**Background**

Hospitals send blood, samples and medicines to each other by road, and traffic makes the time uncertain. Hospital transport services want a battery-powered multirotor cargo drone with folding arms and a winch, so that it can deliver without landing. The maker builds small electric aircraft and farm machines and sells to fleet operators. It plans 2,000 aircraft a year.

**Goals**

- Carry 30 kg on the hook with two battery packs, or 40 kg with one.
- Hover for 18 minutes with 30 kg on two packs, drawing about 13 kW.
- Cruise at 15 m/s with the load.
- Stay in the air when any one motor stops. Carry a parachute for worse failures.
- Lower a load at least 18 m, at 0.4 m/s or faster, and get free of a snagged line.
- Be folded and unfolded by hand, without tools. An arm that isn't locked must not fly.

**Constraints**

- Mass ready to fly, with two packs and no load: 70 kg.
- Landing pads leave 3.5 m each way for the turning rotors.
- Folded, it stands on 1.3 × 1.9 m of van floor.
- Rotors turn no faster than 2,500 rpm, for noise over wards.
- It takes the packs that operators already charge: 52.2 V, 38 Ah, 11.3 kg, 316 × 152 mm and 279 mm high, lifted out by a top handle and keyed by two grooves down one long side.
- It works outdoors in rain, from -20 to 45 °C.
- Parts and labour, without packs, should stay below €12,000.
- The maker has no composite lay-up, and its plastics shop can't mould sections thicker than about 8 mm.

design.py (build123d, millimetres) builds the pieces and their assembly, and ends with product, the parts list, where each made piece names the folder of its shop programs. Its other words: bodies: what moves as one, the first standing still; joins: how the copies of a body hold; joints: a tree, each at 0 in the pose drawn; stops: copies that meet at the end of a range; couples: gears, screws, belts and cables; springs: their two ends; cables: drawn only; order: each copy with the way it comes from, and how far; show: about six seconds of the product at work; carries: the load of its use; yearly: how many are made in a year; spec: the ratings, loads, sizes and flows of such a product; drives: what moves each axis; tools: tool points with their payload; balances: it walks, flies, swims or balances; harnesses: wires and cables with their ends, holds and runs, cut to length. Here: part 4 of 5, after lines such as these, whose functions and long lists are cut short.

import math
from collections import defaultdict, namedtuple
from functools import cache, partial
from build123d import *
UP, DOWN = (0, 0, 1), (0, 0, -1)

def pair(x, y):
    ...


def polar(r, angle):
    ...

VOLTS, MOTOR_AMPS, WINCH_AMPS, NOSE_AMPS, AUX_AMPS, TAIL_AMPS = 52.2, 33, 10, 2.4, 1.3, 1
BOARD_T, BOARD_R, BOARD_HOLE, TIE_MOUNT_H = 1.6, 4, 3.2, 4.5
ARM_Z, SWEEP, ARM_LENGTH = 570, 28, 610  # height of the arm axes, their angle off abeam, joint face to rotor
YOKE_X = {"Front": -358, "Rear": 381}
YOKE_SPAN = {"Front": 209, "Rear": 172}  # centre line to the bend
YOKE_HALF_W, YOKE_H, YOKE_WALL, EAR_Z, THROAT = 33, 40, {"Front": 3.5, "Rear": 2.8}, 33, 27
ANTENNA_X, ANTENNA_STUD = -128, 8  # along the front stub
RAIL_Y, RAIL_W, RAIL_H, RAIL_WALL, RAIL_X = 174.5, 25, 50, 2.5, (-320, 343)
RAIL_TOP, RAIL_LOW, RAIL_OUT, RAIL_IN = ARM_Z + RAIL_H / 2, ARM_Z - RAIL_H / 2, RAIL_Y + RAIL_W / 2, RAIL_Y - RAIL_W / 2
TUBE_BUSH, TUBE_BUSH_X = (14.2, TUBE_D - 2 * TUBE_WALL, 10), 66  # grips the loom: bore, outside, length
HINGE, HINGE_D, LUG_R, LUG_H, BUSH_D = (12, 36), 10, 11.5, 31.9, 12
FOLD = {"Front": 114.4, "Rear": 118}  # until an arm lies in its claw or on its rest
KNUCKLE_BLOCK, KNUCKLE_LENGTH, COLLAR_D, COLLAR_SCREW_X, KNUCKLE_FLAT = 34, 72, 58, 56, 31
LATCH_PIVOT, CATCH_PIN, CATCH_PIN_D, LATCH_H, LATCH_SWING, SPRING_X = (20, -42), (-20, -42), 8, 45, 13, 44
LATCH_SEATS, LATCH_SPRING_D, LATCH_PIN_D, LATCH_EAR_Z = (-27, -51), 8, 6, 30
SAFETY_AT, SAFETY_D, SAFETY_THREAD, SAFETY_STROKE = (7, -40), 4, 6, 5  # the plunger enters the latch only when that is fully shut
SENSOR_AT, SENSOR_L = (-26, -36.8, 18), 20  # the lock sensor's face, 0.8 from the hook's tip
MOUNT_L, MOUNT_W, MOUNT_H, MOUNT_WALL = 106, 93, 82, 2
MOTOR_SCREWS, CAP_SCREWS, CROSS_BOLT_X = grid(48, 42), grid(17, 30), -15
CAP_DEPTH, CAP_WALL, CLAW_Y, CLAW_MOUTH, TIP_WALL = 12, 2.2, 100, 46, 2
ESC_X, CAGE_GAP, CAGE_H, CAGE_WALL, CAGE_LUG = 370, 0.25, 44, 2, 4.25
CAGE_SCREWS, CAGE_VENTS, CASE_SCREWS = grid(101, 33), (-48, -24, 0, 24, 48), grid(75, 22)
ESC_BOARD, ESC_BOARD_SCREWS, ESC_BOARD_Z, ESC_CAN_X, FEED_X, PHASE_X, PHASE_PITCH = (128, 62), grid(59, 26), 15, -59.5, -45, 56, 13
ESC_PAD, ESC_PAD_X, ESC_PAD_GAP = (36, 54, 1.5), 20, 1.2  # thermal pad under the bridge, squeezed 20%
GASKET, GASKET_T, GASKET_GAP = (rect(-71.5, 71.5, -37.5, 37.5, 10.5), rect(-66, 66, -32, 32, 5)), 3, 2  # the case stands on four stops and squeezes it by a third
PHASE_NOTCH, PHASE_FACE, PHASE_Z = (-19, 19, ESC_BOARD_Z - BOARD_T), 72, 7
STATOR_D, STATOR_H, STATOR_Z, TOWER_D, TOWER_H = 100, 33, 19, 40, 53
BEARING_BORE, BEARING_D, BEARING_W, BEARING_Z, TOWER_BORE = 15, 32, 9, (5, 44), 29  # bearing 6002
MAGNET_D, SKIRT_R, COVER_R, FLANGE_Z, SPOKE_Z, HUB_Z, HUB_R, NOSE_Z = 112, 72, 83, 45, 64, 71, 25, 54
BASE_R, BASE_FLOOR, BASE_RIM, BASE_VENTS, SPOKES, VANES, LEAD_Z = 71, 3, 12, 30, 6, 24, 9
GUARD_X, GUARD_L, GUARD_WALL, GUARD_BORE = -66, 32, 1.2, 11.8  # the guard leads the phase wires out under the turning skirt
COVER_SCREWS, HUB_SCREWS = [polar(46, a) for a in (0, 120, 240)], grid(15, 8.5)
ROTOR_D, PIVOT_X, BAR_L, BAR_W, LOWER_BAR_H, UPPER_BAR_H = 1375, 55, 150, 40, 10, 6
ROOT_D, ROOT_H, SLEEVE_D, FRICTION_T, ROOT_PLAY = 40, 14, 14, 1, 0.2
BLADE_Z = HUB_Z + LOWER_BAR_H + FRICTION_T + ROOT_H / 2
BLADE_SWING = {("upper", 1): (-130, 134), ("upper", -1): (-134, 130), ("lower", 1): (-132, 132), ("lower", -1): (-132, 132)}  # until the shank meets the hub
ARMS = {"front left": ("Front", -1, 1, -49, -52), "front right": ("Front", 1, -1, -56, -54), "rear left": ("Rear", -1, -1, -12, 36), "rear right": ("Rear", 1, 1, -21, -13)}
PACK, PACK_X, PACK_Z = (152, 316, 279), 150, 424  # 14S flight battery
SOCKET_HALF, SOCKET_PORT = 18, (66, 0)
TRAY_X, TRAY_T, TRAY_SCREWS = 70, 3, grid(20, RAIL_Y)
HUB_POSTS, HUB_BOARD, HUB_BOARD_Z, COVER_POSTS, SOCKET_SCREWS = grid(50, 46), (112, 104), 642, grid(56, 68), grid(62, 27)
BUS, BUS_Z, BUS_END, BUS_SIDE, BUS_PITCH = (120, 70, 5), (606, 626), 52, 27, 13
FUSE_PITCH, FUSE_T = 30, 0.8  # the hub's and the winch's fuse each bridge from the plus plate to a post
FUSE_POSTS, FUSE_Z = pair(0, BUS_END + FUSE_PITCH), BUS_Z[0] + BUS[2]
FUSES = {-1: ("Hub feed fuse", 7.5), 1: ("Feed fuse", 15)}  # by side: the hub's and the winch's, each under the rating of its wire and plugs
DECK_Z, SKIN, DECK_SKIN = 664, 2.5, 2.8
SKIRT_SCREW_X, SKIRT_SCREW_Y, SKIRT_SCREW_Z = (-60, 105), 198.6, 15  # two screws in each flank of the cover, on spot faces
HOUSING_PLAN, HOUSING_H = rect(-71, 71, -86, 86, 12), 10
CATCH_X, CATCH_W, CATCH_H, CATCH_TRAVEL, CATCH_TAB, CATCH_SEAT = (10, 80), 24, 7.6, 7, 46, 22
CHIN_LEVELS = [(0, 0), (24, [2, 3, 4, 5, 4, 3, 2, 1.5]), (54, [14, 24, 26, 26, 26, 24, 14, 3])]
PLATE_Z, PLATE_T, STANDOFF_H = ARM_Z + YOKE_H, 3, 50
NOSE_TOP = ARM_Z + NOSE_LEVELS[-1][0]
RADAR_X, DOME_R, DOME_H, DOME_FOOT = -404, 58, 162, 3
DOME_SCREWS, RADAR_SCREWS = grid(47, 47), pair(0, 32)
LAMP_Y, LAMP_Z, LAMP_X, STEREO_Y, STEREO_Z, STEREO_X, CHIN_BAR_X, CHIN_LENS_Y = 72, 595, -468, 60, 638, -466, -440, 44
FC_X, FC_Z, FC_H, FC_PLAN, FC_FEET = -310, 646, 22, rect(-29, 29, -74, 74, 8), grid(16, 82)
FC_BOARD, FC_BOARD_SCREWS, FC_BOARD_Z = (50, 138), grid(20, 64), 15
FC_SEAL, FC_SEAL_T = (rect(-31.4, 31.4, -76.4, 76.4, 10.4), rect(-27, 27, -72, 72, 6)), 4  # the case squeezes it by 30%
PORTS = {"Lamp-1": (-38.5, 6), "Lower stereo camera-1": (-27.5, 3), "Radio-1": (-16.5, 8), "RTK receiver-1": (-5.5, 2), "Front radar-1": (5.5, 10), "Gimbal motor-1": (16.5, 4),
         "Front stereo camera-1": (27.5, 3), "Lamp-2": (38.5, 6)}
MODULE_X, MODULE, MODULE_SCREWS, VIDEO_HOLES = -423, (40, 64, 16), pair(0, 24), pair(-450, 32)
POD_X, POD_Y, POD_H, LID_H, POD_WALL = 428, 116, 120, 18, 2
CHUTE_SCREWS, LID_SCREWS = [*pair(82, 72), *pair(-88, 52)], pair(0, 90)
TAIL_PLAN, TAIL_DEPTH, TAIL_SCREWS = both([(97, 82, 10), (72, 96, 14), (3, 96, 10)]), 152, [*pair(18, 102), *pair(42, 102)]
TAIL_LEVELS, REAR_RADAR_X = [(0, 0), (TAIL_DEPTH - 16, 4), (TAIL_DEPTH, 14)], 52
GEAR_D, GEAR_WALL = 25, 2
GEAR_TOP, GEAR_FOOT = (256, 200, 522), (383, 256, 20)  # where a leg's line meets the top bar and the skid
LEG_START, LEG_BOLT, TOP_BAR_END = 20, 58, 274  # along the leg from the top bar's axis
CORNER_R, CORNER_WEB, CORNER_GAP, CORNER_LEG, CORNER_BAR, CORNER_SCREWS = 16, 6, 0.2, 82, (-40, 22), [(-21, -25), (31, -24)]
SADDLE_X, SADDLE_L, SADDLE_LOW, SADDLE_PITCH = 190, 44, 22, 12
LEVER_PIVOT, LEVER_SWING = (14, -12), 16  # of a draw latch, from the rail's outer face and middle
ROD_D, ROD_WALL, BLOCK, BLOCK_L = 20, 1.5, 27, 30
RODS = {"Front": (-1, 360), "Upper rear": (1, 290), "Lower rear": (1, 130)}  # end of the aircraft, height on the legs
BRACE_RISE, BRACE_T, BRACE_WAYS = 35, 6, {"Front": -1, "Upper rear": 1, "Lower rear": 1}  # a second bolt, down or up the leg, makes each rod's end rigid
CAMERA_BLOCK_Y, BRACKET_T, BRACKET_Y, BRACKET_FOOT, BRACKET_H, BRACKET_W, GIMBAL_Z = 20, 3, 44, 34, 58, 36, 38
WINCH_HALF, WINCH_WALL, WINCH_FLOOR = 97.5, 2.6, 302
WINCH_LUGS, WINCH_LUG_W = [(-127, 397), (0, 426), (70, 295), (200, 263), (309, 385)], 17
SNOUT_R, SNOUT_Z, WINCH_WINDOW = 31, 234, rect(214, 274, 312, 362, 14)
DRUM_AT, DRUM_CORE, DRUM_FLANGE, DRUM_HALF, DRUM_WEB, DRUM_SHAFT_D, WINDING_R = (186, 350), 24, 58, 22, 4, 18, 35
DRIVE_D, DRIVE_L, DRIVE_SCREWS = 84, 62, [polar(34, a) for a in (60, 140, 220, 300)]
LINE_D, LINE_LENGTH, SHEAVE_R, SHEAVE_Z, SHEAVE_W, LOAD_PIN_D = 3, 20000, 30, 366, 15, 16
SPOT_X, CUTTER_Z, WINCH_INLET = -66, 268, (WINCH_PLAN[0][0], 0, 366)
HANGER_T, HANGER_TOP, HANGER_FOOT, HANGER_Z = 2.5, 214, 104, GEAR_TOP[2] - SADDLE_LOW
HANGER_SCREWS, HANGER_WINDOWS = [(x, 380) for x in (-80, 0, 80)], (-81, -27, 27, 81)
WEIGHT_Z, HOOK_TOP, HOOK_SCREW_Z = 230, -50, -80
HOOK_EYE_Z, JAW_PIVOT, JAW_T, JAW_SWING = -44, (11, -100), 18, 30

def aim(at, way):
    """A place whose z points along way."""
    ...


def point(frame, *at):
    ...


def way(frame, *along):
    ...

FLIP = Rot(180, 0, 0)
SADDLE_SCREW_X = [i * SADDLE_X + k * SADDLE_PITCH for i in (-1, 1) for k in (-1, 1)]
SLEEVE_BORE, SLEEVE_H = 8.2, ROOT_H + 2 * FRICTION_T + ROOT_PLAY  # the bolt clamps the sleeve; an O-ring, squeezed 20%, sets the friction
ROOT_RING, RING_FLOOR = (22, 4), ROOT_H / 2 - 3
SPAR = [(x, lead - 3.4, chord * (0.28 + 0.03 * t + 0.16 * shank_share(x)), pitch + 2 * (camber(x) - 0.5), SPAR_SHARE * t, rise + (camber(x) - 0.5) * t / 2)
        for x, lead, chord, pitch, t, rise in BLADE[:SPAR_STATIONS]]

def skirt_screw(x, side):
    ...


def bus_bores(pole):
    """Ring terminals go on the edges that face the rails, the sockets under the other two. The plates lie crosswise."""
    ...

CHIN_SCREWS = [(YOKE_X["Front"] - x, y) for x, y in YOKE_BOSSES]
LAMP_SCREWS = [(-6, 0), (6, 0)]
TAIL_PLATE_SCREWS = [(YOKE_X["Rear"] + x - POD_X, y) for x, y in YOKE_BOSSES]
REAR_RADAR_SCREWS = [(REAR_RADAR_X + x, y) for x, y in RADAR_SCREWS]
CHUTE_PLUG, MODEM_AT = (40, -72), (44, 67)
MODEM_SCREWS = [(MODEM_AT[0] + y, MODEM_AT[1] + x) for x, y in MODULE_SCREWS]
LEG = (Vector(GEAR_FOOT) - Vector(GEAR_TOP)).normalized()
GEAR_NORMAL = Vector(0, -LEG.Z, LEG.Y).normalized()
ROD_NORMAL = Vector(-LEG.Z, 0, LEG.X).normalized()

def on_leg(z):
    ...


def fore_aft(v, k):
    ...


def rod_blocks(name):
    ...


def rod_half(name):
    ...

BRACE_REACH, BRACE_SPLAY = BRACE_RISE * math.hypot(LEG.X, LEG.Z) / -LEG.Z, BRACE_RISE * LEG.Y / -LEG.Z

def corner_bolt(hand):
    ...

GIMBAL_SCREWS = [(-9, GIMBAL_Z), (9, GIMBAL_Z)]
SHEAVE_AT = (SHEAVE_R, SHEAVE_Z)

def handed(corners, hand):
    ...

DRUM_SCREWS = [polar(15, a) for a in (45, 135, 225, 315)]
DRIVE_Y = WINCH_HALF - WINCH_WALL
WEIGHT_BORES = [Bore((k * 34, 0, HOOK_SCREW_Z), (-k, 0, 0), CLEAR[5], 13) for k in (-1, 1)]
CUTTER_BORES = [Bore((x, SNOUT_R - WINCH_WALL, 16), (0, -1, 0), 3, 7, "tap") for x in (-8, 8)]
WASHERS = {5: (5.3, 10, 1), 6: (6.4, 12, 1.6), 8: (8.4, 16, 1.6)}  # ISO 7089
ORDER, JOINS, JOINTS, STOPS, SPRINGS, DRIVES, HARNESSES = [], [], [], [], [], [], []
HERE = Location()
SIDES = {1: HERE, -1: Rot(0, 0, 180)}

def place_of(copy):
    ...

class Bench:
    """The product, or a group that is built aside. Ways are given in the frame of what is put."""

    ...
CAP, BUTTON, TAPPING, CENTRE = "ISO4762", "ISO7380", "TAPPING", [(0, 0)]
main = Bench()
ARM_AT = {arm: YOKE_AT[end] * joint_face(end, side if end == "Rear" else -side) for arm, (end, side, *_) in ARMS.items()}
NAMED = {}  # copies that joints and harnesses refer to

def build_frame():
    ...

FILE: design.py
def rod_frame(name):
    k, z = RODS[name]
    at = on_leg(z) + ROD_NORMAL * (GEAR_D + BLOCK) / 2
    return Plane((k * at.X, 0, at.Z), (0, 1, 0), fore_aft(ROD_NORMAL, k)).location


def build_gear():
    for side, turn in SIDES.items():
        gear, bar_at = Bench(f"{'right' if side > 0 else 'left'} gear"), turn * Pos(0, *GEAR_TOP[1:])
        bar = gear.put("Top bar", bar_at)
        for k in (-1, 1):
            gear.put("Gear saddle", bar_at * Pos(k * SADDLE_X, 0), (k, 0, 0), 130, glue=bar)
            gear.screws(CAP, 4, 35, bar_at * Pos(k * SADDLE_X, 17) * Rot(-90, 0, 0), CENTRE)
            gear.put(f"Tube plug {GEAR_D} mm", bar_at * aim((k * TOP_BAR_END, 0, 0), (k, 0, 0)), travel=30, press=bar)
        skid = NAMED["skid", side] = gear.put("Skid", turn, DOWN)
        for k in (-1, 1):
            for piece, hand in (("Tapped corner shell", 1), ("Plain corner shell", -1)):
                at = turn * Plane(fore_aft(Vector(GEAR_TOP), k), (k * hand, 0, 0), GEAR_NORMAL * (-k * hand)).location
                JOINS.append([gear.put(piece, at, clamp=bar), skid, "clamp"])
            gear.screws(CAP, 5, 12, at, handed(CORNER_SCREWS, -1), CORNER_WEB)
            gear.screws(CAP, 5, 40, at, [corner_bolt(-1)], CORNER_R + 1)
            gear.nuts(5, at, [corner_bolt(-1)], -CORNER_R - 1)
            gear.put("Foot", turn * Plane((0, *GEAR_FOOT[1:]), (k, 0, 0), (0, -LEG.Y, -LEG.Z)).location, DOWN, glue=skid)
        main.take(gear, HERE, DOWN, 160)
        main.screws(CAP, 5, 16, turn * Pos(0, RAIL_Y, RAIL_LOW) * FLIP, [(x, 0) for x in SADDLE_SCREW_X], 6)
        for k in (-1, 1):
            at = turn * Pos(k * SADDLE_X, RAIL_OUT, ARM_Z)
            lever = f"{'rear' if k == side else 'front'} {'right' if side > 0 else 'left'} gear latch"
            unit = [main.copy("Draw latch", at), main.copy("Draw latch lever", at, lever)]
            main.step(unit, at, (0, 1, 0), 80)
            JOINTS.append({"name": lever, "type": "hinge", "on": "frame", "moves": lever, "at": point(at, 0, *LEVER_PIVOT), "axis": way(at, 1, 0, 0), "range": (0, LEVER_SWING), "holds_by": unit})
            main.screws(BUTTON, 4, 12, at * Rot(-90, 0, 0), [(-SADDLE_PITCH, 0), (SADDLE_PITCH, 0)], 3)
    for name in RODS:
        cross, at, blocks = Bench(f"{name.lower()} cross rod"), rod_frame(name), rod_blocks(name)
        tube = cross.put(f"{name} rod", at)
        for x in blocks[2:]:
            cross.put("Rod block", at * Pos(x, 0), (math.copysign(1, x), 0, 0), 300 - abs(x), glue=tube)
        rise, bolts = BRACE_WAYS[name], []
        turn = rise * RODS[name][0]
        for k, x in zip((-1, 1), blocks):
            hand, place = -k * rise * turn, Pos(x, 0) * SIDES[turn]
            cross.put(f"{'Right' if hand > 0 else 'Left'} rod brace", at * place, (k * turn, 0, 0), 60, glue=tube)
            bolts.append(point(place, hand * BRACE_SPLAY, BRACE_REACH)[:2])
            cross.put(f"Tube plug {ROD_D} mm", at * aim((k * rod_half(name), 0, 0), (k, 0, 0)), travel=30, press=tube)
        main.take(cross, at, UP, 100)
        main.screws(CAP, 5, 60, at, [(x, 0) for x in blocks[:2]], BLOCK / 2)
        main.nuts(5, at, [(x, 0) for x in blocks[:2]], -BLOCK / 2 - GEAR_D)
        main.screws(CAP, 5, 40, at, bolts, BRACE_T - BLOCK / 2)
        main.nuts(5, at, bolts, -BLOCK / 2 - GEAR_D)
    at, spots = rod_frame("Front") * Pos(0, 0, BLOCK / 2), [(-CAMERA_BLOCK_Y, 0), (CAMERA_BLOCK_Y, 0)]
    main.put("Camera bracket", at)
    main.screws(CAP, 5, 40, at, spots, BRACKET_T)
    main.nuts(5, at, spots, -BLOCK)
    level = Plane(point(at, 0, 0, GIMBAL_Z), (0, 1, 0), (-1, 0, 0)).location
    unit = [main.copy("Gimbal motor", at * Pos(BRACKET_Y, 0, GIMBAL_Z)), main.copy("Pilot camera", level, "camera")]
    main.step(unit, at, UP, 80)
    main.screws(BUTTON, 3, 8, at * Plane.YZ.location, GIMBAL_SCREWS, BRACKET_Y + BRACKET_T)
    JOINTS.append({"name": "camera tilt", "type": "hinge", "on": "frame", "moves": "camera", "at": tuple(level.position), "axis": (0, 1, 0), "range": (-90, 30)})
    DRIVES.append({"joint": "camera tilt", "by": unit, "rated": 0.05, "peak": 0.12, "speed": 100, "brake": False})


def build_power():
    at = Pos(0, 0, RAIL_TOP)
    main.put("Power tray", at)
    main.screws(BUTTON, 4, 12, at, TRAY_SCREWS, TRAY_T)
    for turn in SIDES.values():
        main.put("Battery socket", turn * at * Pos(0, 0, TRAY_T), travel=100)
    main.screws(TAPPING, 3.5, 13, at, SOCKET_SCREWS, TRAY_T + 4)
    for pole, z in zip(("Plus", "Minus"), BUS_Z):
        main.put(f"{pole} bus plate", Pos(0, 0, z))
        main.screws(CAP, 5, 10, Pos(0, 0, z), [b.at[:2] for b in bus_bores(pole) if b.kind != "tap"], BUS[2])
    for x, y in FUSE_POSTS:
        main.put("Terminal insert", Pos(x, y, FUSE_Z), press="Power tray-1")  # melted in
        main.put(FUSES[math.copysign(1, y)][0], Pos(x, y - math.copysign(FUSE_PITCH / 2, y), FUSE_Z))
    main.screws(CAP, 5, 8, Pos(0, 0, FUSE_Z), pair(0, BUS_END), FUSE_T)


def build_terminals():
    """These screws go in with the harnesses' rings, while the bus plates still lie open from above."""
    for pole, z in zip(("Plus", "Minus"), BUS_Z):
        spots = [b.at[:2] for b in bus_bores(pole) if b.kind == "tap" and (b.at[0] or pole == "Minus")]
        NAMED[pole] = dict(zip(spots, main.screws(CAP, 5, 8, Pos(0, 0, z), spots, BUS[2])))
    NAMED["Plus"] |= zip(FUSE_POSTS, main.screws(CAP, 5, 8, Pos(0, 0, FUSE_Z), FUSE_POSTS, FUSE_T))


def tie(at, along, up=UP, d=14):
    """Sticks a tie mount on a face and gives the hold for a bundle of diameter d."""
    carrier, at = at[0], Vector(at[1:])
    mount = main.put("Tie mount", Plane(at, along, up).location, travel=30, glue=carrier)
    return {"tie": mount, "at": tuple(at + Vector(up) * (TIE_MOUNT_H + d / 2 + 0.3)), "along": along}


def build_ties():
    for arm, (end, side, *_) in ARMS.items():
        k = 1 if end == "Rear" else -1
        NAMED[arm, "ties"] = {name: tie((NAMED["rail", side], k * x, side * RAIL_Y, RAIL_TOP), (k, 0, 0), d=15) for name, x in (("inner", 100), ("outer", 222 if k < 0 else 245))}
    NAMED["tail tie"] = tie(("Rear yoke-1", YOKE_X["Rear"], 0, ARM_Z - YOKE_H), (1, 0, 0), DOWN, 4)

def build_arm(arm):
    end, side = ARMS[arm][:2]
    at, body, hook = ARM_AT[arm], f"{arm} arm", f"{arm} latch"
    boom, tip = Bench(body, body), at * Pos(ARM_LENGTH, 0)
    knuckle = boom.put("Knuckle", at)
    for k, turn in ((1, HERE), (-1, FLIP)):
        boom.put("Hinge bush", at * Pos(*HINGE, k * LUG_H) * turn, press=knuckle)
    tube = NAMED[arm, "tube"] = boom.put("Arm tube", at, (1, 0, 0), 100, glue=knuckle)
    for turn in (HERE, FLIP):
        boom.screws(BUTTON, 4, 6, at * turn, [(COLLAR_SCREW_X, 0)], COLLAR_D / 2)
    NAMED[arm, "bush"] = boom.put("Tube bush", at * aim((TUBE_BUSH_X, 0, 0), (1, 0, 0)), DOWN, 120, glue=tube)
    boom.put("Mouth ring", at * Rot(0, 90, 0), DOWN, 30, press=tube)
    spring = boom.put("Latch spring", at * aim((SPRING_X, LATCH_SEATS[0], 0), (0, -1, 0)))
    latch = boom.put("Arm latch", at, (0, -1, 0), body=hook)
    boom.pivot("Latch pin", point(at, *LATCH_PIVOT))
    ear, safety = Pos(*point(at, *SAFETY_AT)) * Pos(0, 0, LATCH_EAR_Z), f"{arm} safety"
    plunger = [boom.copy("Safety plunger", ear), boom.copy("Safety pin", ear, safety)]
    boom.step(plunger, ear, UP, 30)
    boom.put("Motor mount", tip, (1, 0, 0), 120, glue=tube)
    bolt = tip * aim((CROSS_BOLT_X, 0, 0), (0, 1, 0))
    boom.screws(CAP, 5, 100, bolt, CENTRE, MOUNT_W / 2)
    boom.nuts(5, bolt, CENTRE, -MOUNT_W / 2)
    face = tip * Plane.YZ.offset(MOUNT_L / 2).location
    NAMED[arm, "cap"] = boom.put("End cap" if end == "Front" else "Cradle cap", face)
    boom.screws(CAP, 3, 20, face, CAP_SCREWS, CAP_DEPTH)
    if end == "Rear":
        NAMED[arm, "tips"] = [boom.put("Claw tip", face * turn, (-1, 0, 0), 30, glue=NAMED[arm, "cap"]) for turn in (HERE, Pos(0, 0, CAP_DEPTH) * FLIP)]
    cage = at * Pos(ESC_X, 0)
    NAMED[arm, "cages"] = [boom.put("ESC cage", cage * turn) for turn in (HERE, FLIP)]
    upright = cage if way(cage, *UP)[2] > 0 else cage * FLIP
    boom.screws(CAP, 4, 14, upright, CAGE_SCREWS, CAGE_LUG)
    boom.nuts(4, upright, CAGE_SCREWS, -CAGE_LUG)
    main.take(boom, at, (0, -1, 0), 130)
    pin, axis = point(at, *HINGE), way(at, *UP)
    main.pivot("Hinge screw", pin)
    # Unlocking takes two moves: pull the sprung safety pin, then press the paddle. The sensor at the hook blocks take-off until the arm is locked
    JOINTS.append({"name": safety, "type": "slide", "on": body, "moves": safety, "at": tuple(ear.position), "axis": UP, "range": (0, SAFETY_STROKE), "holds_by": plunger})
    NAMED[arm, "fold"] = {"name": f"{arm} fold", "type": "hinge", "on": "frame", "moves": body, "at": pin, "axis": axis, "range": (0, FOLD[end]), "holds_by": [latch, NAMED[arm, "catch"]]}
    JOINTS.extend([NAMED[arm, "fold"], {"name": hook, "type": "hinge", "on": body, "moves": hook, "at": point(at, *LATCH_PIVOT), "axis": axis, "range": (0, LATCH_SWING),
                                        "after": {safety: SAFETY_STROKE}}])
    STOPS.extend([{"joint": f"{arm} fold", "at": 0, "between": [knuckle, NAMED[arm, "stop"]]}, {"joint": hook, "at": 0, "between": [latch, NAMED[arm, "catch"]]},
                  {"joint": hook, "at": LATCH_SWING, "between": [latch, knuckle]}])
    SPRINGS.append({"copy": spring, "from": [body, point(at, SPRING_X, LATCH_SEATS[0])], "to": [hook, point(at, SPRING_X, LATCH_SEATS[1])]})


def level_frame(arm, level):
    """The arm's frame with z toward its upper or its lower motor."""
    return ARM_AT[arm] * (HERE if (way(ARM_AT[arm], *UP)[2] > 0) == (level == "upper") else FLIP)


def rotor_pose(arm, level):
    sense, upper, lower = ARMS[arm][2:]
    return (sense, upper) if level == "upper" else (-sense, lower)


def build_motor(arm, level):
    """Closed in a guiding jig, balanced and run on the bench; the fan comes off to reach its foot screws."""
    at, body, rotor = level_frame(arm, level) * Pos(ARM_LENGTH, 0, MOUNT_H / 2), f"{arm} arm", f"{arm} {level} rotor"
    sense, angle = rotor_pose(arm, level)
    turned = NAMED[rotor] = Pos(*at.position) * Rot(0, 0, angle) * (HERE if level == "upper" else FLIP)
    moving, motor, fan = Bench(f"{arm} {level} bell", rotor), Bench(f"{arm} {level} motor", body), Bench(f"{arm} {level} fan", rotor)
    bell = moving.put("Motor bell", turned)
    shaft = moving.put("Motor shaft", turned, travel=100, press=bell)
    magnets = moving.put("Motor rotor", turned * Pos(0, 0, STATOR_Z), DOWN, glue=bell)
    base = motor.put("Motor base", at)
    stator = NAMED[arm, level, "stator"] = motor.put("Motor stator", at * Pos(0, 0, STATOR_Z), glue=base)
    NAMED[arm, level, "guard"] = motor.put("Lead guard", at * Pos(GUARD_X, 0, LEAD_Z) * Rot(0, -90, 0), travel=40, glue=base)
    rings = [motor.bearing(at * Pos(0, 0, z), along, rotor) for z, along in zip(BEARING_Z, (DOWN, UP))]
    motor.put("Bearing shim", turned * Pos(0, 0, TOWER_H), body=rotor)
    motor.take(moving, at, UP, 90)
    JOINS.extend(join for outer, inner in rings for join in ([outer, base, "press"], [inner, shaft, "glue"]))
    motor.put("Circlip", turned * Pos(0, 0, BEARING_Z[0] - 1), DOWN, 20, rotor, snap=shaft)
    main.take(motor, at, UP, 60)
    main.screws(CAP, 5, 10, at, MOTOR_SCREWS, BASE_FLOOR, body, travel=90)
    cover = fan.put("Cooling cover", turned * Pos(0, 0, SPOKE_Z))
    fan.put("Fan shroud", turned, DOWN, weld=cover)  # ultrasonic
    main.take(fan, at, UP, 90)
    main.screws(BUTTON, 3, 6, turned, COVER_SCREWS, SPOKE_Z + 2, rotor)
    JOINTS.append({"name": rotor, "type": "hinge", "on": body, "moves": rotor, "at": point(at, 0, 0, TOWER_H / 2), "axis": (0, 0, sense)})
    DRIVES.append({"joint": rotor, "by": [stator, magnets], "rated": 10, "peak": 15, "speed": 15000, "brake": False})


def build_esc(arm, level):
    at, body = level_frame(arm, level) * Pos(ESC_X, 0, CAGE_H + GASKET_GAP), f"{arm} arm"
    esc, bridge, board = Bench(f"{arm} {level} controller", body), Bench(f"{arm} {level} bridge", body), at * Pos(0, 0, ESC_BOARD_Z) * FLIP
    NAMED[arm, level, "board"] = bridge.put("ESC board", board)
    NAMED[arm, level, "socket"] = bridge.put("Phase socket", at, DOWN, solder=NAMED[arm, level, "board"])
    case = esc.put("ESC case", at)
    esc.put("Thermal pad", at * Pos(ESC_PAD_X, 0, ESC_BOARD_Z), DOWN, glue=case)  # self-adhesive
    esc.take(bridge, at, DOWN, 40)
    JOINS.append([NAMED[arm, level, "socket"], case, "glue"])  # silicone sealant
    esc.screws(BUTTON, 3, 6, board, ESC_BOARD_SCREWS, BOARD_T)
    cage = next(half for half in NAMED[arm, "cages"] if (way(place_of(half), *UP)[2] > 0) == (level == "upper"))
    main.put("ESC gasket", at * Pos(0, 0, -GASKET_GAP), body=body, glue=cage)  # self-adhesive
    main.take(esc, at, UP, 60)
    main.screws(TAPPING, 2.9, 9.5, at, CASE_SCREWS, 2.5, body)


def build_propeller(arm, level):
    """Built from a matched pair of blades and balanced on the bench; it goes on its pilot as one unit."""
    rotor, (sense, angle) = f"{arm} {level} rotor", rotor_pose(arm, level)
    at, seat, pivots = NAMED[rotor], HUB_Z + LOWER_BAR_H, [(PIVOT_X, 0), (-PIVOT_X, 0)]
    propeller = Bench(f"{arm} {level} propeller", rotor)
    propeller.put("Hub bar", at * Pos(0, 0, HUB_Z))
    for k, pivot in enumerate(pivots):
        name, centre = f"{arm} {level} blade {k + 1}", point(at, *pivot, BLADE_Z + ROOT_PLAY * (level == "lower"))  # the ring presses every blade down
        propeller.put("Pivot sleeve", at * Pos(*pivot, seat))
        hub_washer = propeller.put("Friction washer", at * Pos(*pivot, seat))
        moulding, hand, place = Bench(name, name), "CCW" if sense > 0 else "CW", Pos(*centre) * Rot(0, 0, angle + 180 * k)
        spar = moulding.put(f"Blade spar {hand}", place)
        moulding.put(f"Propeller blade {hand}", place, overmould=spar)
        o_ring = moulding.put("Friction ring", place * Pos(0, 0, (RING_FLOOR + ROOT_H / 2 + ROOT_PLAY) / 2))
        propeller.take(moulding, at, UP, 80)
        clamp_washer = propeller.put("Friction washer", at * Pos(*pivot, seat + SLEEVE_H - FRICTION_T))
        washer = clamp_washer if level == "upper" else hub_washer
        JOINTS.append({"name": name, "type": "hinge", "on": rotor, "moves": name, "at": centre, "axis": UP, "range": BLADE_SWING[level, sense], "holds_by": [o_ring, washer]})
    top = seat + SLEEVE_H
    propeller.put("Clamp bar", at * Pos(0, 0, top))
    propeller.step([propeller.copy("Washer M8", at * Pos(*pivot, top + UPPER_BAR_H)) for pivot in pivots], at, UP, 20)
    propeller.screws(CAP, 8, 35, at, pivots, top + UPPER_BAR_H + WASHERS[8][2])
    main.take(propeller, at, UP, 40)
    main.screws(CAP, 5, 18, at, HUB_SCREWS, seat, rotor, travel=60)


def build_winch():
    left, right = Plane.XZ.location, Plane((0, 0, 0), (-1, 0, 0), (0, 1, 0)).location
    axle, pin = left * Pos(*DRUM_AT, -DRIVE_Y), left * Pos(*SHEAVE_AT)
    drum, middle = Bench("drum", "drum"), axle * Pos(0, 0, DRIVE_Y)
    halves = [drum.put("Drum half", middle * turn) for turn in (HERE, FLIP)]
    drum.steps.append({"put": [drum.copy("Line coil", middle)], "in_place": "wound"})
    JOINS.append(["Line coil-1", halves[0], "linked"])
    winch = Bench("winch")
    winch.put("Right winch shell", right)
    unit = [winch.copy("Winch drive", axle), winch.copy("Winch output", axle, "drum")]
    winch.step(unit, axle, UP, 130)
    winch.screws(CAP, 5, 10, axle * FLIP, [(x, -y) for x, y in DRIVE_SCREWS], WINCH_WALL)
    winch.take(drum, axle, UP, 150)
    winch.screws(CAP, 4, 16, middle, DRUM_SCREWS, DRUM_WEB, "drum")
    winch.put("Load pin", pin, travel=120)
    wheel = Bench("sheave", "sheave")
    sheave = wheel.put("Sheave", pin)
    wheel.put("Sheave bush", pin * Pos(0, 0, -SHEAVE_W / 2), press=sheave)
    winch.take(wheel, pin, UP, 120)
    winch.put("Sheave clip", pin * Pos(0, 0, SHEAVE_W / 2 + 0.25), travel=100, snap="Load pin-1")
    winch.put("Fairlead", Pos(0, 0, SNOUT_Z), (0, -1, 0))
    winch.put("Line cutter", Pos(0, 0, SNOUT_Z + 6), (0, -1, 0))
    winch.screws(BUTTON, 3, 8, right, [(b.at[0], SNOUT_Z + 6 + b.at[2]) for b in CUTTER_BORES], SNOUT_R)
    winch.put("Load lamp", Pos(SPOT_X, 0, WINCH_FLOOR), (0, -1, 0))
    winch.put("Winch socket", Plane(WINCH_INLET, (0, -1, 0), (-1, 0, 0)).location, (1, 0, 0))
    outer, inner = winch.bearing(axle * Pos(0, 0, 2 * DRIVE_Y - BEARING_W - 3), UP, "drum")
    JOINS.append([inner, unit[1], "glue"])  # retaining compound
    winch.put("Left winch shell", left, travel=120, press=outer)  # a light push fit as moulded; two shoulders trap the bearing
    winch.screws(CAP, 4, 14, left, WINCH_LUGS, 4)
    winch.nuts(4, left, WINCH_LUGS, -4)
    for turn in SIDES.values():
        winch.put("Winch hanger", turn, (0, 1, 0))
        winch.screws(TAPPING, 4.8, 16, turn * right, HANGER_SCREWS, WINCH_HALF + HANGER_T)
    main.take(winch, HERE, DOWN, 230)
    ORDER[-1] = {"put": ["@winch"], "path": [(0, 0, -230), (-750, 0, 0)]}  # slid in under the front rod, then lifted
    for turn in SIDES.values():
        main.screws(CAP, 5, 10, turn * Pos(0, GEAR_TOP[1], HANGER_Z) * FLIP, [(x, 0) for x in SADDLE_SCREW_X], HANGER_T)
    load, at = Bench("hook", "hook"), Pos(0, 0, WEIGHT_Z)
    load.put("Counterweight", at)
    hook = [load.copy("Hook", at), load.copy("Hook jaw", at, "jaw")]
    load.step(hook, at, DOWN, 80)
    for b in WEIGHT_BORES:
        load.screws(CAP, 5, 18, at * aim(b.at, -Vector(b.along)), CENTRE)
    main.take(load, HERE, DOWN, 60)
    JOINTS.extend([{"name": "winch", "type": "hinge", "on": "frame", "moves": "drum", "at": tuple(middle.position), "axis": (0, -1, 0), "range": (0, round(LINE_LENGTH / PAY_OUT))},
                   {"name": "sheave", "type": "hinge", "on": "frame", "moves": "sheave", "at": tuple(pin.position), "axis": (0, -1, 0)},  # the line turns it
                   {"name": "line", "type": "cord", "on": "frame", "moves": "hook", "at": LINE_EXIT, "axis": DOWN, "range": (0, LINE_LENGTH)},
                   {"name": "hook jaw", "type": "hinge", "on": "hook", "moves": "jaw", "at": point(at, JAW_PIVOT[0], 0, JAW_PIVOT[1]), "axis": (0, -1, 0), "range": (0, JAW_SWING), "holds_by": hook}])
    DRIVES.append({"joint": "winch", "by": unit, "rated": 20, "peak": 40, "speed": 1150, "brake": True})


PAY_OUT, LINE_EXIT = math.radians(WINDING_R), (0, 0, SNOUT_Z + 4)  # mm of line for a degree of the drum


def build_nose():
    deck, under, over = Bench("avionics deck"), Pos(0, 0, PLATE_Z), Pos(0, 0, PLATE_Z + PLATE_T)
    deck.put("Avionics plate", under)
    for at in pair(LAMP_X, LAMP_Y):
        deck.put("Lamp", Pos(*at, LAMP_Z), DOWN)
        deck.screws(BUTTON, 3, 8, over * Pos(*at), LAMP_SCREWS)
    for piece, at in (("RTK receiver", over * Pos(MODULE_X, 0) * Rot(0, 0, 90)), ("Front stereo camera", over * Pos(STEREO_X, 0)), ("Radio", under * Pos(MODULE_X, 0) * FLIP)):
        deck.put(piece, at)
        deck.screws(BUTTON, 3, 8, at * FLIP, MODULE_SCREWS, PLATE_T)
    main.take(deck, HERE, UP, 120)
    main.screws(BUTTON, 4, 10, over, CHIN_SCREWS[2:])
    main.step([main.copy("Standoff", over * Pos(RADAR_X + x, y)) for x, y in DOME_SCREWS] + [main.copy("Damper", over * Pos(FC_X + x, y)) for x, y in FC_FEET], HERE, UP, 60)
    main.nuts(4, under * Pos(RADAR_X, 0), DOME_SCREWS[:2], 0)
    for arm in ("front left", "front right"):
        at = Pos(*point(ARM_AT[arm], ANTENNA_X, 0))
        main.put("RTK antenna", at * Pos(0, 0, YOKE_H))
        main.put("Front antenna", at * FLIP * Pos(0, 0, YOKE_H), travel=30)


def close_nose():
    computer, at = Bench("flight computer"), Pos(FC_X, 0, FC_Z)
    board = at * Pos(0, 0, FC_BOARD_Z) * FLIP
    computer.put("Flight computer case", at)
    computer.put("Flight board", board)
    computer.screws(BUTTON, 3, 6, board, FC_BOARD_SCREWS, BOARD_T)
    main.take(computer, HERE, UP, 80)
    main.screws(BUTTON, 3, 8, at, FC_FEET, 2.5)
    hood, top = Bench("nose"), Pos(RADAR_X, 0, NOSE_TOP)
    shell = hood.put("Nose shell", Pos(0, 0, ARM_Z))
    hood.put("Computer seal", Pos(FC_X, 0, NOSE_TOP - SKIN - FC_SEAL_T), DOWN, 110, glue=shell)
    hood.put("Front radar", top)
    hood.screws(BUTTON, 4, 8, top * FLIP, RADAR_SCREWS, SKIN)
    main.take(hood, HERE, UP, 160)
    main.put("Radar dome", top, travel=180)
    main.screws(BUTTON, 4, 10, top, DOME_SCREWS, DOME_FOOT)
    chin, at, floor = Bench("chin"), Pos(0, 0, ARM_Z) * FLIP, CHIN_LEVELS[-1][0]
    chin.put("Chin shell", at)
    chin.put("Lower stereo camera", at * Pos(CHIN_BAR_X, 0, floor))
    chin.screws(BUTTON, 3, 8, at * Pos(CHIN_BAR_X, 0, floor) * FLIP, MODULE_SCREWS, SKIN)
    main.take(chin, HERE, DOWN, 70)
    main.screws(CAP, 4, 20, at, CHIN_SCREWS, floor)


def build_tail():
    deck, under, over = Bench("tail deck"), Pos(POD_X, 0, PLATE_Z), Pos(POD_X, 0, PLATE_Z + PLATE_T)
    deck.put("Tail plate", under)
    deck.put("Modem", under * Pos(*MODEM_AT) * Rot(0, 0, 90) * FLIP)
    deck.screws(BUTTON, 3, 8, over, MODEM_SCREWS)
    deck.put("Rear radar", under * Pos(REAR_RADAR_X, 0) * FLIP)
    deck.screws(BUTTON, 4, 10, over, REAR_RADAR_SCREWS)
    main.take(deck, HERE, UP, 200)
    main.screws(BUTTON, 4, 10, over, TAIL_PLATE_SCREWS)


def close_tail():
    under, over = Pos(POD_X, 0, PLATE_Z), Pos(POD_X, 0, PLATE_Z + PLATE_T)
    main.put("Parachute pod", over * Pos(0, 0, POD_H) * FLIP, DOWN)
    main.put("Parachute", over * Pos(0, 0, POD_WALL), travel=150)
    main.screws(CAP, 5, 14, under * FLIP, CHUTE_SCREWS, travel=150)
    main.put("Pod lid", over * Pos(0, 0, POD_H))
    main.screws(BUTTON, 3, 8, over, LID_SCREWS, POD_H + LID_H)  # into the pack's own cap, which the ejector throws off with the lid
    main.put("Tail cover", under * FLIP, travel=160)
    main.screws(BUTTON, 3, 6, under * FLIP, TAIL_SCREWS, PLATE_T)


def close_body():
    hub, deck = Pos(0, 0, HUB_BOARD_Z), Pos(0, 0, DECK_Z)
    main.put("Hub board", hub)
    main.screws(TAPPING, 2.9, 9.5, hub, HUB_POSTS, BOARD_T)
    close_nose()
    close_tail()
    main.put("Top cover", Pos(0, 0, RAIL_TOP), travel=260)
    for side in SIDES:
        for x in SKIRT_SCREW_X:
            main.screws(TAPPING, 2.9, 9.5, Pos(0, 0, RAIL_TOP) * skirt_screw(x, side), CENTRE)
    bays = {"rear": 1, "front": -1}
    catches = {bay: main.put("Battery catch", SIDES[k] * deck, body=f"{bay} catch") for bay, k in bays.items()}
    z = DECK_Z + CATCH_H / 2
    spring = main.put("Catch spring", Pos(-CATCH_SEAT, 0, z) * Rot(0, 90, 0), (-1, 0, 0))
    SPRINGS.append({"copy": spring, "from": ["front catch", (-CATCH_SEAT, 0, z)], "to": ["rear catch", (CATCH_SEAT, 0, z)]})
    housing = main.put("Catch housing", deck)
    main.screws(TAPPING, 3.5, 22, deck, COVER_POSTS, HOUSING_H)
    for bay, k in bays.items():
        catch, pack = f"{bay} catch", f"{bay} battery"
        main.put("Battery", SIDES[k] * Pos(PACK_X, 0, PACK_Z), travel=420, body=pack)
        ORDER[-1]["aside"] = {catches[bay]: (-k * CATCH_TRAVEL, 0, 0)}
        # The catch holds a seated pack down on its ledges; a hand holds it only on its way in or out
        JOINTS.extend([{"name": catch, "type": "slide", "on": "frame", "moves": catch, "at": (k * CATCH_TAB, 0, z), "axis": (-k, 0, 0), "range": (0, CATCH_TRAVEL)},
                       {"name": pack, "type": "slide", "on": "frame", "moves": pack, "at": (k * PACK_X, 0, ARM_Z), "axis": UP, "range": (0, 260), "comes_out": True, "holds_by": "hand", "after": {catch: CATCH_TRAVEL}}])
        STOPS.extend({"joint": catch, "at": at, "between": [catches[bay], housing]} for at in (0, CATCH_TRAVEL))


LEVELS = ("upper", "lower")
ROTORS = [(arm, level) for arm in ARMS for level in LEVELS]


def stowed(arm, splay, turns=0):
    """Joint values that lay an arm's blades side by side, splayed from the arm's line toward its latch side."""
    x, y, _ = way(ARM_AT[arm], *polar(1, -splay))
    values = {}
    for level in LEVELS:
        sense, angle = rotor_pose(arm, level)
        values |= {f"{arm} {level} rotor": round(sense * (math.degrees(math.atan2(y, x)) - 90 - angle)) % 360 + 360 * turns, f"{arm} {level} blade 1": 90, f"{arm} {level} blade 2": -90}
    return values


def unlocked(arm):
    return {f"{arm} safety": SAFETY_STROKE, f"{arm} latch": LATCH_SWING}


def set_folding():
    """A rear arm folds first and snaps onto the rubber stud of its rest; the front arm then snaps past the rubber tips of the rear arm's claw."""
    for hand, side in (("left", -1), ("right", 1)):
        front, rear = f"front {hand}", f"rear {hand}"
        NAMED[rear, "fold"]["after"] = stowed(rear, 70) | unlocked(rear)
        NAMED[front, "fold"]["after"] = stowed(rear, 15) | stowed(front, 0) | unlocked(rear) | {f"{rear} fold": FOLD["Rear"]} | unlocked(front)
        STOPS.extend([{"joint": f"{rear} fold", "at": FOLD["Rear"], "between": [NAMED[rear, "cages"][0], NAMED["Arm rest", side]]},
                      {"joint": f"{front} fold", "at": FOLD["Front"], "between": [NAMED[front, "tube"], NAMED[rear, "cap"]]}])


build_frame()
build_gear()
build_power()
build_ties()
build_winch()
for arm in ARMS:
    build_arm(arm)
for rotor in ROTORS:
    build_motor(*rotor)
build_nose()
build_tail()
build_terminals()
close_body()
for build in (build_esc, build_propeller):
    for rotor in ROTORS:
        build(*rotor)
set_folding()


# ======== Wiring ========

LINK = {"+12V": "red", "CANH": "yellow", "CANL": "green", "GND": "black"}
MOTOR_LINK = {net.replace("CAN", "MCAN"): colour for net, colour in LINK.items()}
SIGNAL_CABLE, SENSOR_CABLE = {"kind": "4x0.09 screened twisted cable", "d": 3.2}, {"kind": "3x0.09 cable", "d": 2.4}
UNIT_CABLE, COAX = {"kind": "4x0.14 twisted cable", "d": 3.4}, {"kind": "coax RG178", "d": 1.8}
RINGS_ON = NAMED["Plus"][FUSE_POSTS[-1]]
HUB, FLIGHT, AHEAD, ASTERN = "Hub board-1", "Flight board-1", (-1, 0, 0), (1, 0, 0)
CUT_LENGTHS = {
    "front left upper phases": [59, 51], "front left lower phases": [59, 51],
    "front left loom": [120, 130, 530, 205, 75, 350, 59, 85, 78, 90, 58, 84, 78, 90, 72, 80, 130, 58, 90], "front right upper phases": [59, 51],
    "front right lower phases": [59, 51], "front right loom": [120, 130, 555, 205, 80, 355, 59, 85, 78, 90, 58, 84, 78, 90], "rear left upper phases": [59, 51],
    "rear left lower phases": [59, 51], "rear left loom": [120, 150, 430, 205, 75, 260, 59, 85, 78, 90, 58, 84, 78, 90], "rear right upper phases": [59, 51],
    "rear right lower phases": [59, 51], "rear right loom": [120, 150, 430, 205, 75, 255, 59, 85, 78, 90, 58, 84, 78, 90, 80, 285, 115], "hub feed": [26, 85, 120],
    "winch lead": [26, 85, 75, 90, 200, 235], "rear pack data": [45], "front pack data": [45], "winch inlet": [220, 53, 65], "load pin lead": [110], "line cutter lead": [190],
    "load lamp lead": [255], "lamp lead": [108, 85], "lower stereo camera lead": [320], "radio lead": [155], "rtk receiver lead": [106], "front radar lead": [175],
    "gimbal motor lead": [230, 165], "front stereo camera lead": [155], "lamp-2 lead": [108, 85], "gimbal motor video": [170, 220, 135], "lower stereo camera video": [130],
    "front stereo camera video": [75], "front radar video": [180], "left rtk antenna lead": [200, 155], "left front antenna lead": [215, 155],
    "right rtk antenna lead": [200, 155], "right front antenna lead": [215, 155], "modem lead": [45], "parachute lead": [57], "left rear antenna lead": [165, 150],
    "right rear antenna lead": [165, 155],
}


def harness(name, after, ends, runs, holds=None, **contents):
    """Runs list ends, holds and guide points; the free lengths are filled in from the cutting list."""
    lengths, laid = iter(CUT_LENGTHS.get(name, ())), []
    for run in runs:
        run = run if isinstance(run, dict) else {"via": run}
        via = [item for stop in run["via"][:-1] for item in ([stop, next(lengths, 0)] if isinstance(stop, str) else [stop])]
        laid.append(run | {"via": via + run["via"][-1:]})
    HARNESSES.append({"name": name, "after": after, "ends": ends, "holds": holds or {}, "runs": laid, **contents})


def end(on, by, at, out, row=(0, 1, 0), frame=HERE, **more):
    return {"on": on, "by": by, "at": point(frame, *at), "out": way(frame, *out), "row": way(frame, *row), **more}


def port(board, number, **more):
    return {"board": board, "ref": f"J{number}", **more}


def hub_port(number, **more):
    return port(HUB, number, after=HUB, **more)


def cable(kind, a, b, nets, amps=0.05, rail="+12V", first=1):
    """Its cores take the pins from first on at a, and from 1 on at b."""
    return kind | {"from": a, "to": b, "cores": [[net.replace("+12V", rail), str(first + k), str(1 + k), colour, 0.05 if "CAN" in net else amps] for k, (net, colour) in enumerate(nets.items())]}


def bus_rings(x, side, tag=""):
    """A pair of ring terminals; the middle pair's plus lies behind a fuse."""
    seats = {"Plus": (BUS_END, FUSE_Z) if x else (BUS_END + FUSE_PITCH, FUSE_Z + FUSE_T), "Minus": (BUS_SIDE, BUS_Z[1] + BUS[2])}
    return {f"{pole.lower()}{tag}": end(NAMED[pole][x, side * y], "ring M5", (x, side * y, z), (0, side, 0), UP) for pole, (y, z) in seats.items()}


def supply(to, size, amps, tag="", pins=(1, 2)):
    return [["VBAT", f"plus{tag}.1", f"{to}.{pins[0]}", f"{size} red silicone", amps], ["GND", f"minus{tag}.1", f"{to}.{pins[1]}", f"{size} black silicone", amps]]


def lead(name, after, a, b, points, kind, amps=0.05, rail="+12V", holds=None):
    """One cable between two units."""
    one = kind | {"from": "a", "to": "b", "amps": amps} if kind is COAX else cable(kind, "a", "b", LINK, amps, rail)
    harness(name, after, {"a": a, "b": b}, [["a", *points, "b"]], holds, cables=[one])


def wire_arm(arm, number):
    """Two supply pairs and two signal cables: along the rail, in a loop through the crossbeam that feeds the hinge, and up the tube."""
    which, side = ARMS[arm][:2]
    k, at, yoke, span = (1 if which == "Rear" else -1), ARM_AT[arm], abs(YOKE_X[which]), YOKE_SPAN[which]
    up, (sensor_x, face, sensor_z) = way(at, *UP)[2], SENSOR_AT

    def p(x, y, z):
        return (k * x, side * y, z)

    ends = {"hub": hub_port(3 + number, keyed="by length", fitted_in_place=True), "lock": end(NAMED[arm, "sensor"], "lead", (sensor_x, face + SENSOR_L, sensor_z), (0, 1, 0), UP, at, pitch=0.8)}
    holds = NAMED[arm, "ties"] | {"root": {"at": p(24, 118, 622), "along": (0, side, 0)}, "fork": {"at": point(at, ESC_X - 104), "along": way(at, 1, 0, 0)},
                                  "bush": {"by": NAMED[arm, "bush"], "at": point(at, TUBE_BUSH_X + TUBE_BUSH[2] / 2), "along": way(at, 1, 0, 0)}}
    loop = [p(yoke - 84, 160, 606), p(yoke - 64, 112, 590), p(yoke - 36, 88, ARM_Z), p(yoke, 128, ARM_Z), p(yoke, span - 10, ARM_Z), point(at, -50), point(at, 20)]
    runs = [{"via": ["root", p(44, 168, 612), "inner", "outer", *loop, "bush", "fork"], "cover": "braid"}, ["hub", p(33, 82, 643), "root"],
            ["outer", p(yoke - 70, 166, 604), p(yoke - 48, 142, ARM_Z + 12), p(yoke - 20, 146, ARM_Z + 8 * up), p(yoke - 9, 175, ARM_Z + 8 * up), point(at, -50, 2, sensor_z), "lock"]]
    wires, cables = [], [cable(SENSOR_CABLE, "hub", "lock", {"+12V_LOCK": "brown", f"LOCK{number}": "black", "GND": "blue"}, first=9)]
    for n, level in enumerate(LEVELS, 1):
        board, frame, signal = NAMED[arm, level, "board"], level_frame(arm, level), f"signal{n}"
        ends |= bus_rings(k * n * BUS_PITCH, side, n) | {level: port(board, 1, keyed="either serves"), signal: port(board, 3, keyed="by colour")}
        runs += [[f"plus{n}", "root"], [f"minus{n}", "root"], ["fork", point(frame, ESC_X + FEED_X - 12, 0, 7), level], ["fork", point(frame, ESC_X + ESC_CAN_X - 6, 8, 10), signal]]
        wires += supply(level, "AWG10", MOTOR_AMPS, n)
        cables.append(cable(SIGNAL_CABLE, "hub", signal, {"MCANH": "yellow", "MCANL": "green", "GND": "black", f"PWM{2 * number + n - 2}>PWM": "white"}, first=4 * n - 3))
        phases = {"esc": end(NAMED[arm, level, "socket"], "bullet", (ESC_X + PHASE_FACE, 0, CAGE_H + GASKET_GAP + PHASE_Z), ASTERN, frame=frame, pitch=PHASE_PITCH, mm2=6, amps=80),  # 5.5 mm bullets
                  "motor": end(NAMED[arm, level, "stator"], "lead", (ARM_LENGTH - 46, 0, MOUNT_H / 2 + LEAD_Z), AHEAD, frame=frame, pitch=8)}
        harness(f"{arm} {level} phases", f"@{arm} {level} controller", phases, [{"via": ["esc", "guard", "motor"], "cover": "braid"}],
                {"guard": {"by": NAMED[arm, level, "guard"], "at": point(frame, ARM_LENGTH + GUARD_X - GUARD_L + GUARD_WALL / 2, 0, MOUNT_H / 2 + LEAD_Z), "along": way(frame, *ASTERN)}},
                wires=[[f"PH_{leg}", f"esc.{pin}", f"motor.{pin}", "AWG10 black silicone", MOTOR_AMPS] for pin, leg in enumerate("ABC", 1)])
    if arm == "front left":
        ends |= {"link": hub_port(2), "aux": hub_port(9, keyed="by length"), "nose": port(FLIGHT, 1, after="@flight computer"), "nose_aux": port(FLIGHT, 10)}
        runs += [["link", p(16, 86, 644), "root"], ["aux", p(4, 84, 644), "root"], ["outer", p(262, 156, 614), p(296, 126, 619), "deck", "nose"], ["deck", p(311, 56, 618), p(314, 34, 622), p(316, 50, 630), "nose_aux"]]
        holds["deck"] = {"by": "tape", "on": "Avionics plate-1", "at": (FC_X, -96, PLATE_Z + PLATE_T + 3.8), "along": (0, 1, 0)}
        cables += [cable({"kind": "4x0.5 twisted cable", "d": 5}, "link", "nose", MOTOR_LINK, NOSE_AMPS), cable({"kind": "4x0.34 twisted cable", "d": 4.2}, "aux", "nose_aux", LINK, AUX_AMPS, "+12V_AUX")]
    if arm == "rear right":
        ends |= {"link": hub_port(3, keyed="by length"), "tail": end("Rear radar-1", "JST XH 4", (POD_X + REAR_RADAR_X - 14, 0, 572), AHEAD)}
        holds["beam"] = NAMED["tail tie"]
        runs += [["link", p(16, 86, 644), "root"], ["outer", p(275, 150, 600), p(290, 70, 550), p(325, 6, 526), "beam", p(420, 0, 534), p(432, 0, 565), "tail"]]
        cables.append(cable(UNIT_CABLE, "link", "tail", LINK, TAIL_AMPS, "+12V_TAIL"))
    harness(f"{arm} loom", RINGS_ON, ends, runs, holds, wires=wires, cables=cables)


def can_pair(unit, m12):
    return {"kind": "2x0.14 twisted cable", "d": 2.6, "from": unit, "to": m12, "cores": [[net, str(k), str(2 * k), LINK[net], 0.05] for k, net in enumerate(("CANH", "CANL"), 1)]}


def wire_hub_and_winch():
    harness("hub feed", RINGS_ON, bus_rings(0, -1) | {"hub": hub_port(1)}, [["plus", "pair"], ["minus", "pair"], {"via": ["pair", (4, -136, 634), (12, -116, 650), "hub"], "cover": "twisted"}],
            {"pair": {"at": (0, -118, 617), "along": (0, -1, 0)}}, wires=supply("hub", "AWG16", 1.5))
    plug = end("Winch socket-1", "M12 power 4", (WINCH_INLET[0] - 13, 0, WINCH_INLET[2]), AHEAD)
    harness("winch lead", RINGS_ON, bus_rings(0, 1) | {"hub": hub_port(8, keyed="by length"), "plug": plug},
            [["plus", "root"], ["minus", "root"], ["hub", (-12, 74, 640), "root"],
             {"via": ["root", (-12, 140, 604), (-14, 152, 582), "rail", (-24, 140, 480), (-46, 114, 420), "top", (-190, 90, 385), (-215, 35, 366), "plug"], "cover": "braid"}],
            {"root": {"at": (-2, 118, 615), "along": (0, 1, -0.2)}, "rail": {"by": "tape", "on": NAMED["rail", 1], "at": (-14, RAIL_IN - 4, 552), "along": DOWN},
             "top": {"by": "tape", "on": "Winch hanger-1", "at": (-90, 110, 405.2), "along": AHEAD}},
            wires=supply("plug", "AWG14", WINCH_AMPS, pins=(1, 3)), cables=[can_pair("hub", "plug")])
    for n, (bay, turn) in enumerate(zip(("rear", "front"), SIDES.values()), 1):
        harness(f"{bay} pack data", HUB, {"hub": port(HUB, 9 + n, keyed="by length"), "pack": end(f"Battery socket-{n}", "JST GH 3", (*SOCKET_PORT, BUS_Z[1]), UP, frame=turn, keyed="either end serves")},
                [{"via": ["hub", point(turn, SOCKET_PORT[0], 14, HUB_BOARD_Z + 2), "pack"], "cover": "twisted"}],
                wires=[[net, f"hub.{pin}", f"pack.{pin}", f"AWG28 {LINK[net]}", 0.05] for pin, net in enumerate(("CANH", "CANL", "GND"), 1)])

    def drive(by, r, y, **more):
        return end("Winch drive-1", by, (DRUM_AT[0] - r, y, DRUM_AT[1]), AHEAD, UP, **more)

    inlet = end("Winch socket-1", "lead", (WINCH_INLET[0] + 14, 0, WINCH_INLET[2]), ASTERN, pitch=3.8)
    harness("winch inlet", "Winch socket-1", {"a": inlet, "power": drive("XT60", DRIVE_D / 2, 80), "bus": drive("JST PH 2", DRIVE_D / 2, 66)},
            [{"via": ["a", (-50, 40, 350), (24, 60, 344), "fork"], "cover": "sleeve"}, ["fork", "power"], ["fork", "bus"]], {"fork": {"at": (80, 75, 344), "along": ASTERN}},
            wires=[["VBAT", "a.1", "power.1", "AWG14 red silicone", WINCH_AMPS], ["GND", "a.3", "power.2", "AWG14 black silicone", WINCH_AMPS]], cables=[can_pair("bus", "a")])
    for unit, y, at, out, points, amps in (("Load pin", 38, (SHEAVE_R + 11, 38, SHEAVE_Z), ASTERN, [], 0.05), ("Line cutter", 46, (17, 10, CUTTER_Z), UP, [(90, 40, 340), (34, 22, 338), (17, 16, 312)], 1.7),
                                           ("Load lamp", 54, (SPOT_X, 0, WINCH_FLOOR + 7), UP, [(60, 50, 340), (-40, 24, 344)], 0.4)):
        lead(f"{unit.lower()} lead", "Winch socket-1", drive("JST PH 4", 35, y, keyed="by colour"), end(f"{unit}-1", "JST PH 4", at, out), points, UNIT_CABLE, amps)


def coax_plug(on, at, out, leaves):
    return end(on, "U.FL", at, out, tuple(Vector(out).cross(Vector(leaves))), exit=leaves, keyed="by colour")


def wire_video(gimbal, level):
    """Each camera sends its serial video over a coax of its own to an input of the radio."""
    face, low, floor = MODULE_X - MODULE[0] / 2, PLATE_Z - MODULE[2], ARM_Z - CHIN_LEVELS[-1][0]
    left, right = ((*at, PLATE_Z + PLATE_T) for at in VIDEO_HOLES)
    links = {
        "Gimbal motor": ((gimbal[0], gimbal[1] + 8, gimbal[2] + 16), UP, ASTERN, [(-352, 44, 440), (-344, 22, 496), "chin", (-252, 7, 522), (-250, 7, 552), (-268, 7, 563), (-300, 9, 540), "beam", (-415, 12, 545), (-402, 12, 580)],
                         (MODULE_X, 12, low), DOWN, ASTERN),
        "Lower stereo camera": ((CHIN_BAR_X, -7, floor), UP, (0, -1, 0), [(-440, -34, 545), (-436, -32, 578)], (MODULE_X - 10, -10, low), DOWN, (0, -1, 0)),
        "Front stereo camera": ((STEREO_X + 7, -16, STEREO_Z), ASTERN, (0, -1, 0), [left], (face, -18, level - 4), AHEAD, (0, -1, 0)),
        "Front radar": ((RADAR_X + 8, -5, NOSE_TOP), DOWN, (0, 1, 0), [(-410, 36, 654), (-442, 32, 648), right, (-447, 40, 584)], (MODULE_X - 10, 24, low), DOWN, (0, 1, 0))}
    tapes = {"chin": {"by": "tape", "on": "Chin shell-1", "at": (-305, 8, floor - 1), "along": AHEAD, "after": "@chin"},
             "beam": {"by": "tape", "on": "Front yoke-1", "at": (YOKE_X["Front"], 10, ARM_Z - YOKE_H - 1), "along": AHEAD}}
    for unit, (at, out, leaves, points, inlet, facing, enters) in links.items():
        lead(f"{unit.lower()} video", "@avionics deck", coax_plug(f"{unit}-1", at, out, leaves), coax_plug("Radio-1", inlet, facing, enters), points,
             COAX, holds={name: hold for name, hold in tapes.items() if name in points})

def wire_nose():
    over, under, (long, wide, _) = PLATE_Z + PLATE_T + 8, PLATE_Z - 8, (v / 2 for v in MODULE)
    gimbal = point(place_of("Gimbal motor-1"), -10)
    sockets = {
        **{f"Lamp-{n}": ((LAMP_X + 11, k * LAMP_Y, LAMP_Z), ASTERN, [(-424, k * 70, 610), "deck", (-346, k * 62, 624)]) for n, k in ((1, -1), (2, 1))},
        "Lower stereo camera-1": ((CHIN_BAR_X, 0, ARM_Z - CHIN_LEVELS[-1][0]), UP, [(-440, 20, 550), (-424, -50, 565), (-412, -84, 606), (-388, -56, 630), (-366, -30, 634)]),
        "Radio-1": ((MODULE_X + 12, -wide, under), (0, -1, 0), [(-408, -62, 611), (-388, -46, 630), (-352, -18, 634)]),
        "RTK receiver-1": ((MODULE_X + wide, -6, over), ASTERN, [(-350, -6, 630)]),
        "Front radar-1": ((RADAR_X, 0, NOSE_TOP), DOWN, [(-412, 16, 640), (-392, 44, 636), (-366, 12, 632), (-340, 6, 632)]),
        "Gimbal motor-1": ((gimbal[0], gimbal[1], gimbal[2] + 16), UP, [(-366, 34, 440), (-350, 16, 496), "chin", (-250, 0, 522), (-248, 0, 552), (-268, 0, 563), (-296, 6, 585), (-312, 14, 620)]),
        "Front stereo camera-1": ((STEREO_X + 7, 26, STEREO_Z), ASTERN, [(-400, 26, 636), (-345, 27, 632)])}
    for n, (unit, (_, watts)) in enumerate(PORTS.items(), 1):
        at, out, points = sockets[unit]
        tapes = {"chin": {"by": "tape", "on": "Chin shell-1", "at": (-305, 0, ARM_Z - CHIN_LEVELS[-1][0] - 1.8), "along": AHEAD, "after": "@chin"},
                 "deck": {"by": "tape", "on": "Avionics plate-1", "at": (-378, math.copysign(66, at[1]), PLATE_Z + PLATE_T + 1.8), "along": AHEAD}}
        lead(f"{unit.lower().removesuffix('-1')} lead", "@avionics deck", port(FLIGHT, n + 1, keyed="any port serves"), end(unit, "JST GH 4", at, out, ASTERN if out[1] else (0, 1, 0), keyed="any lead serves"), points[::-1],
             UNIT_CABLE, round(watts / 12, 2), f"+12V_{n}", {name: hold for name, hold in tapes.items() if name in points})
    wire_video(gimbal, under)
    for hand, k in (("left", -1), ("right", 1)):
        x, y, _ = point(ARM_AT[f"front {hand}"], ANTENNA_X)
        for antenna, up, unit, at in (("RTK antenna", 1, "RTK receiver-1", (MODULE_X - 6, k * long, over)), ("Front antenna", -1, "Radio-1", (MODULE_X - 8, k * wide, under))):
            points = [(x + 10, y - k * 28, ARM_Z + up * 11), (YOKE_X["Front"] + 3, k * 168, ARM_Z + up * 11), (-332, k * 146, ARM_Z + up * 14), (-310, k * 138, 596), (-326, k * (128 - 5 * up), 616), "beam", (-418, k * 112, 618), (-430, k * 76, at[2])]
            lead(f"{hand} {antenna.lower()} lead", "Front antenna-2", end(f"{antenna}-{1 + (k > 0)}", "lead", (x, y, ARM_Z + up * (YOKE_H - ANTENNA_STUD)), (0, 0, -up)),
                 end(unit, "U.FL", at, (0, k, 0), ASTERN, exit=(0, k, 0), keyed="by colour"), points, COAX, holds={"beam": {"by": "tape", "on": NAMED["Front"], "at": (YOKE_X["Front"], k * (122 - 5 * up), PLATE_Z + 1), "along": AHEAD}})
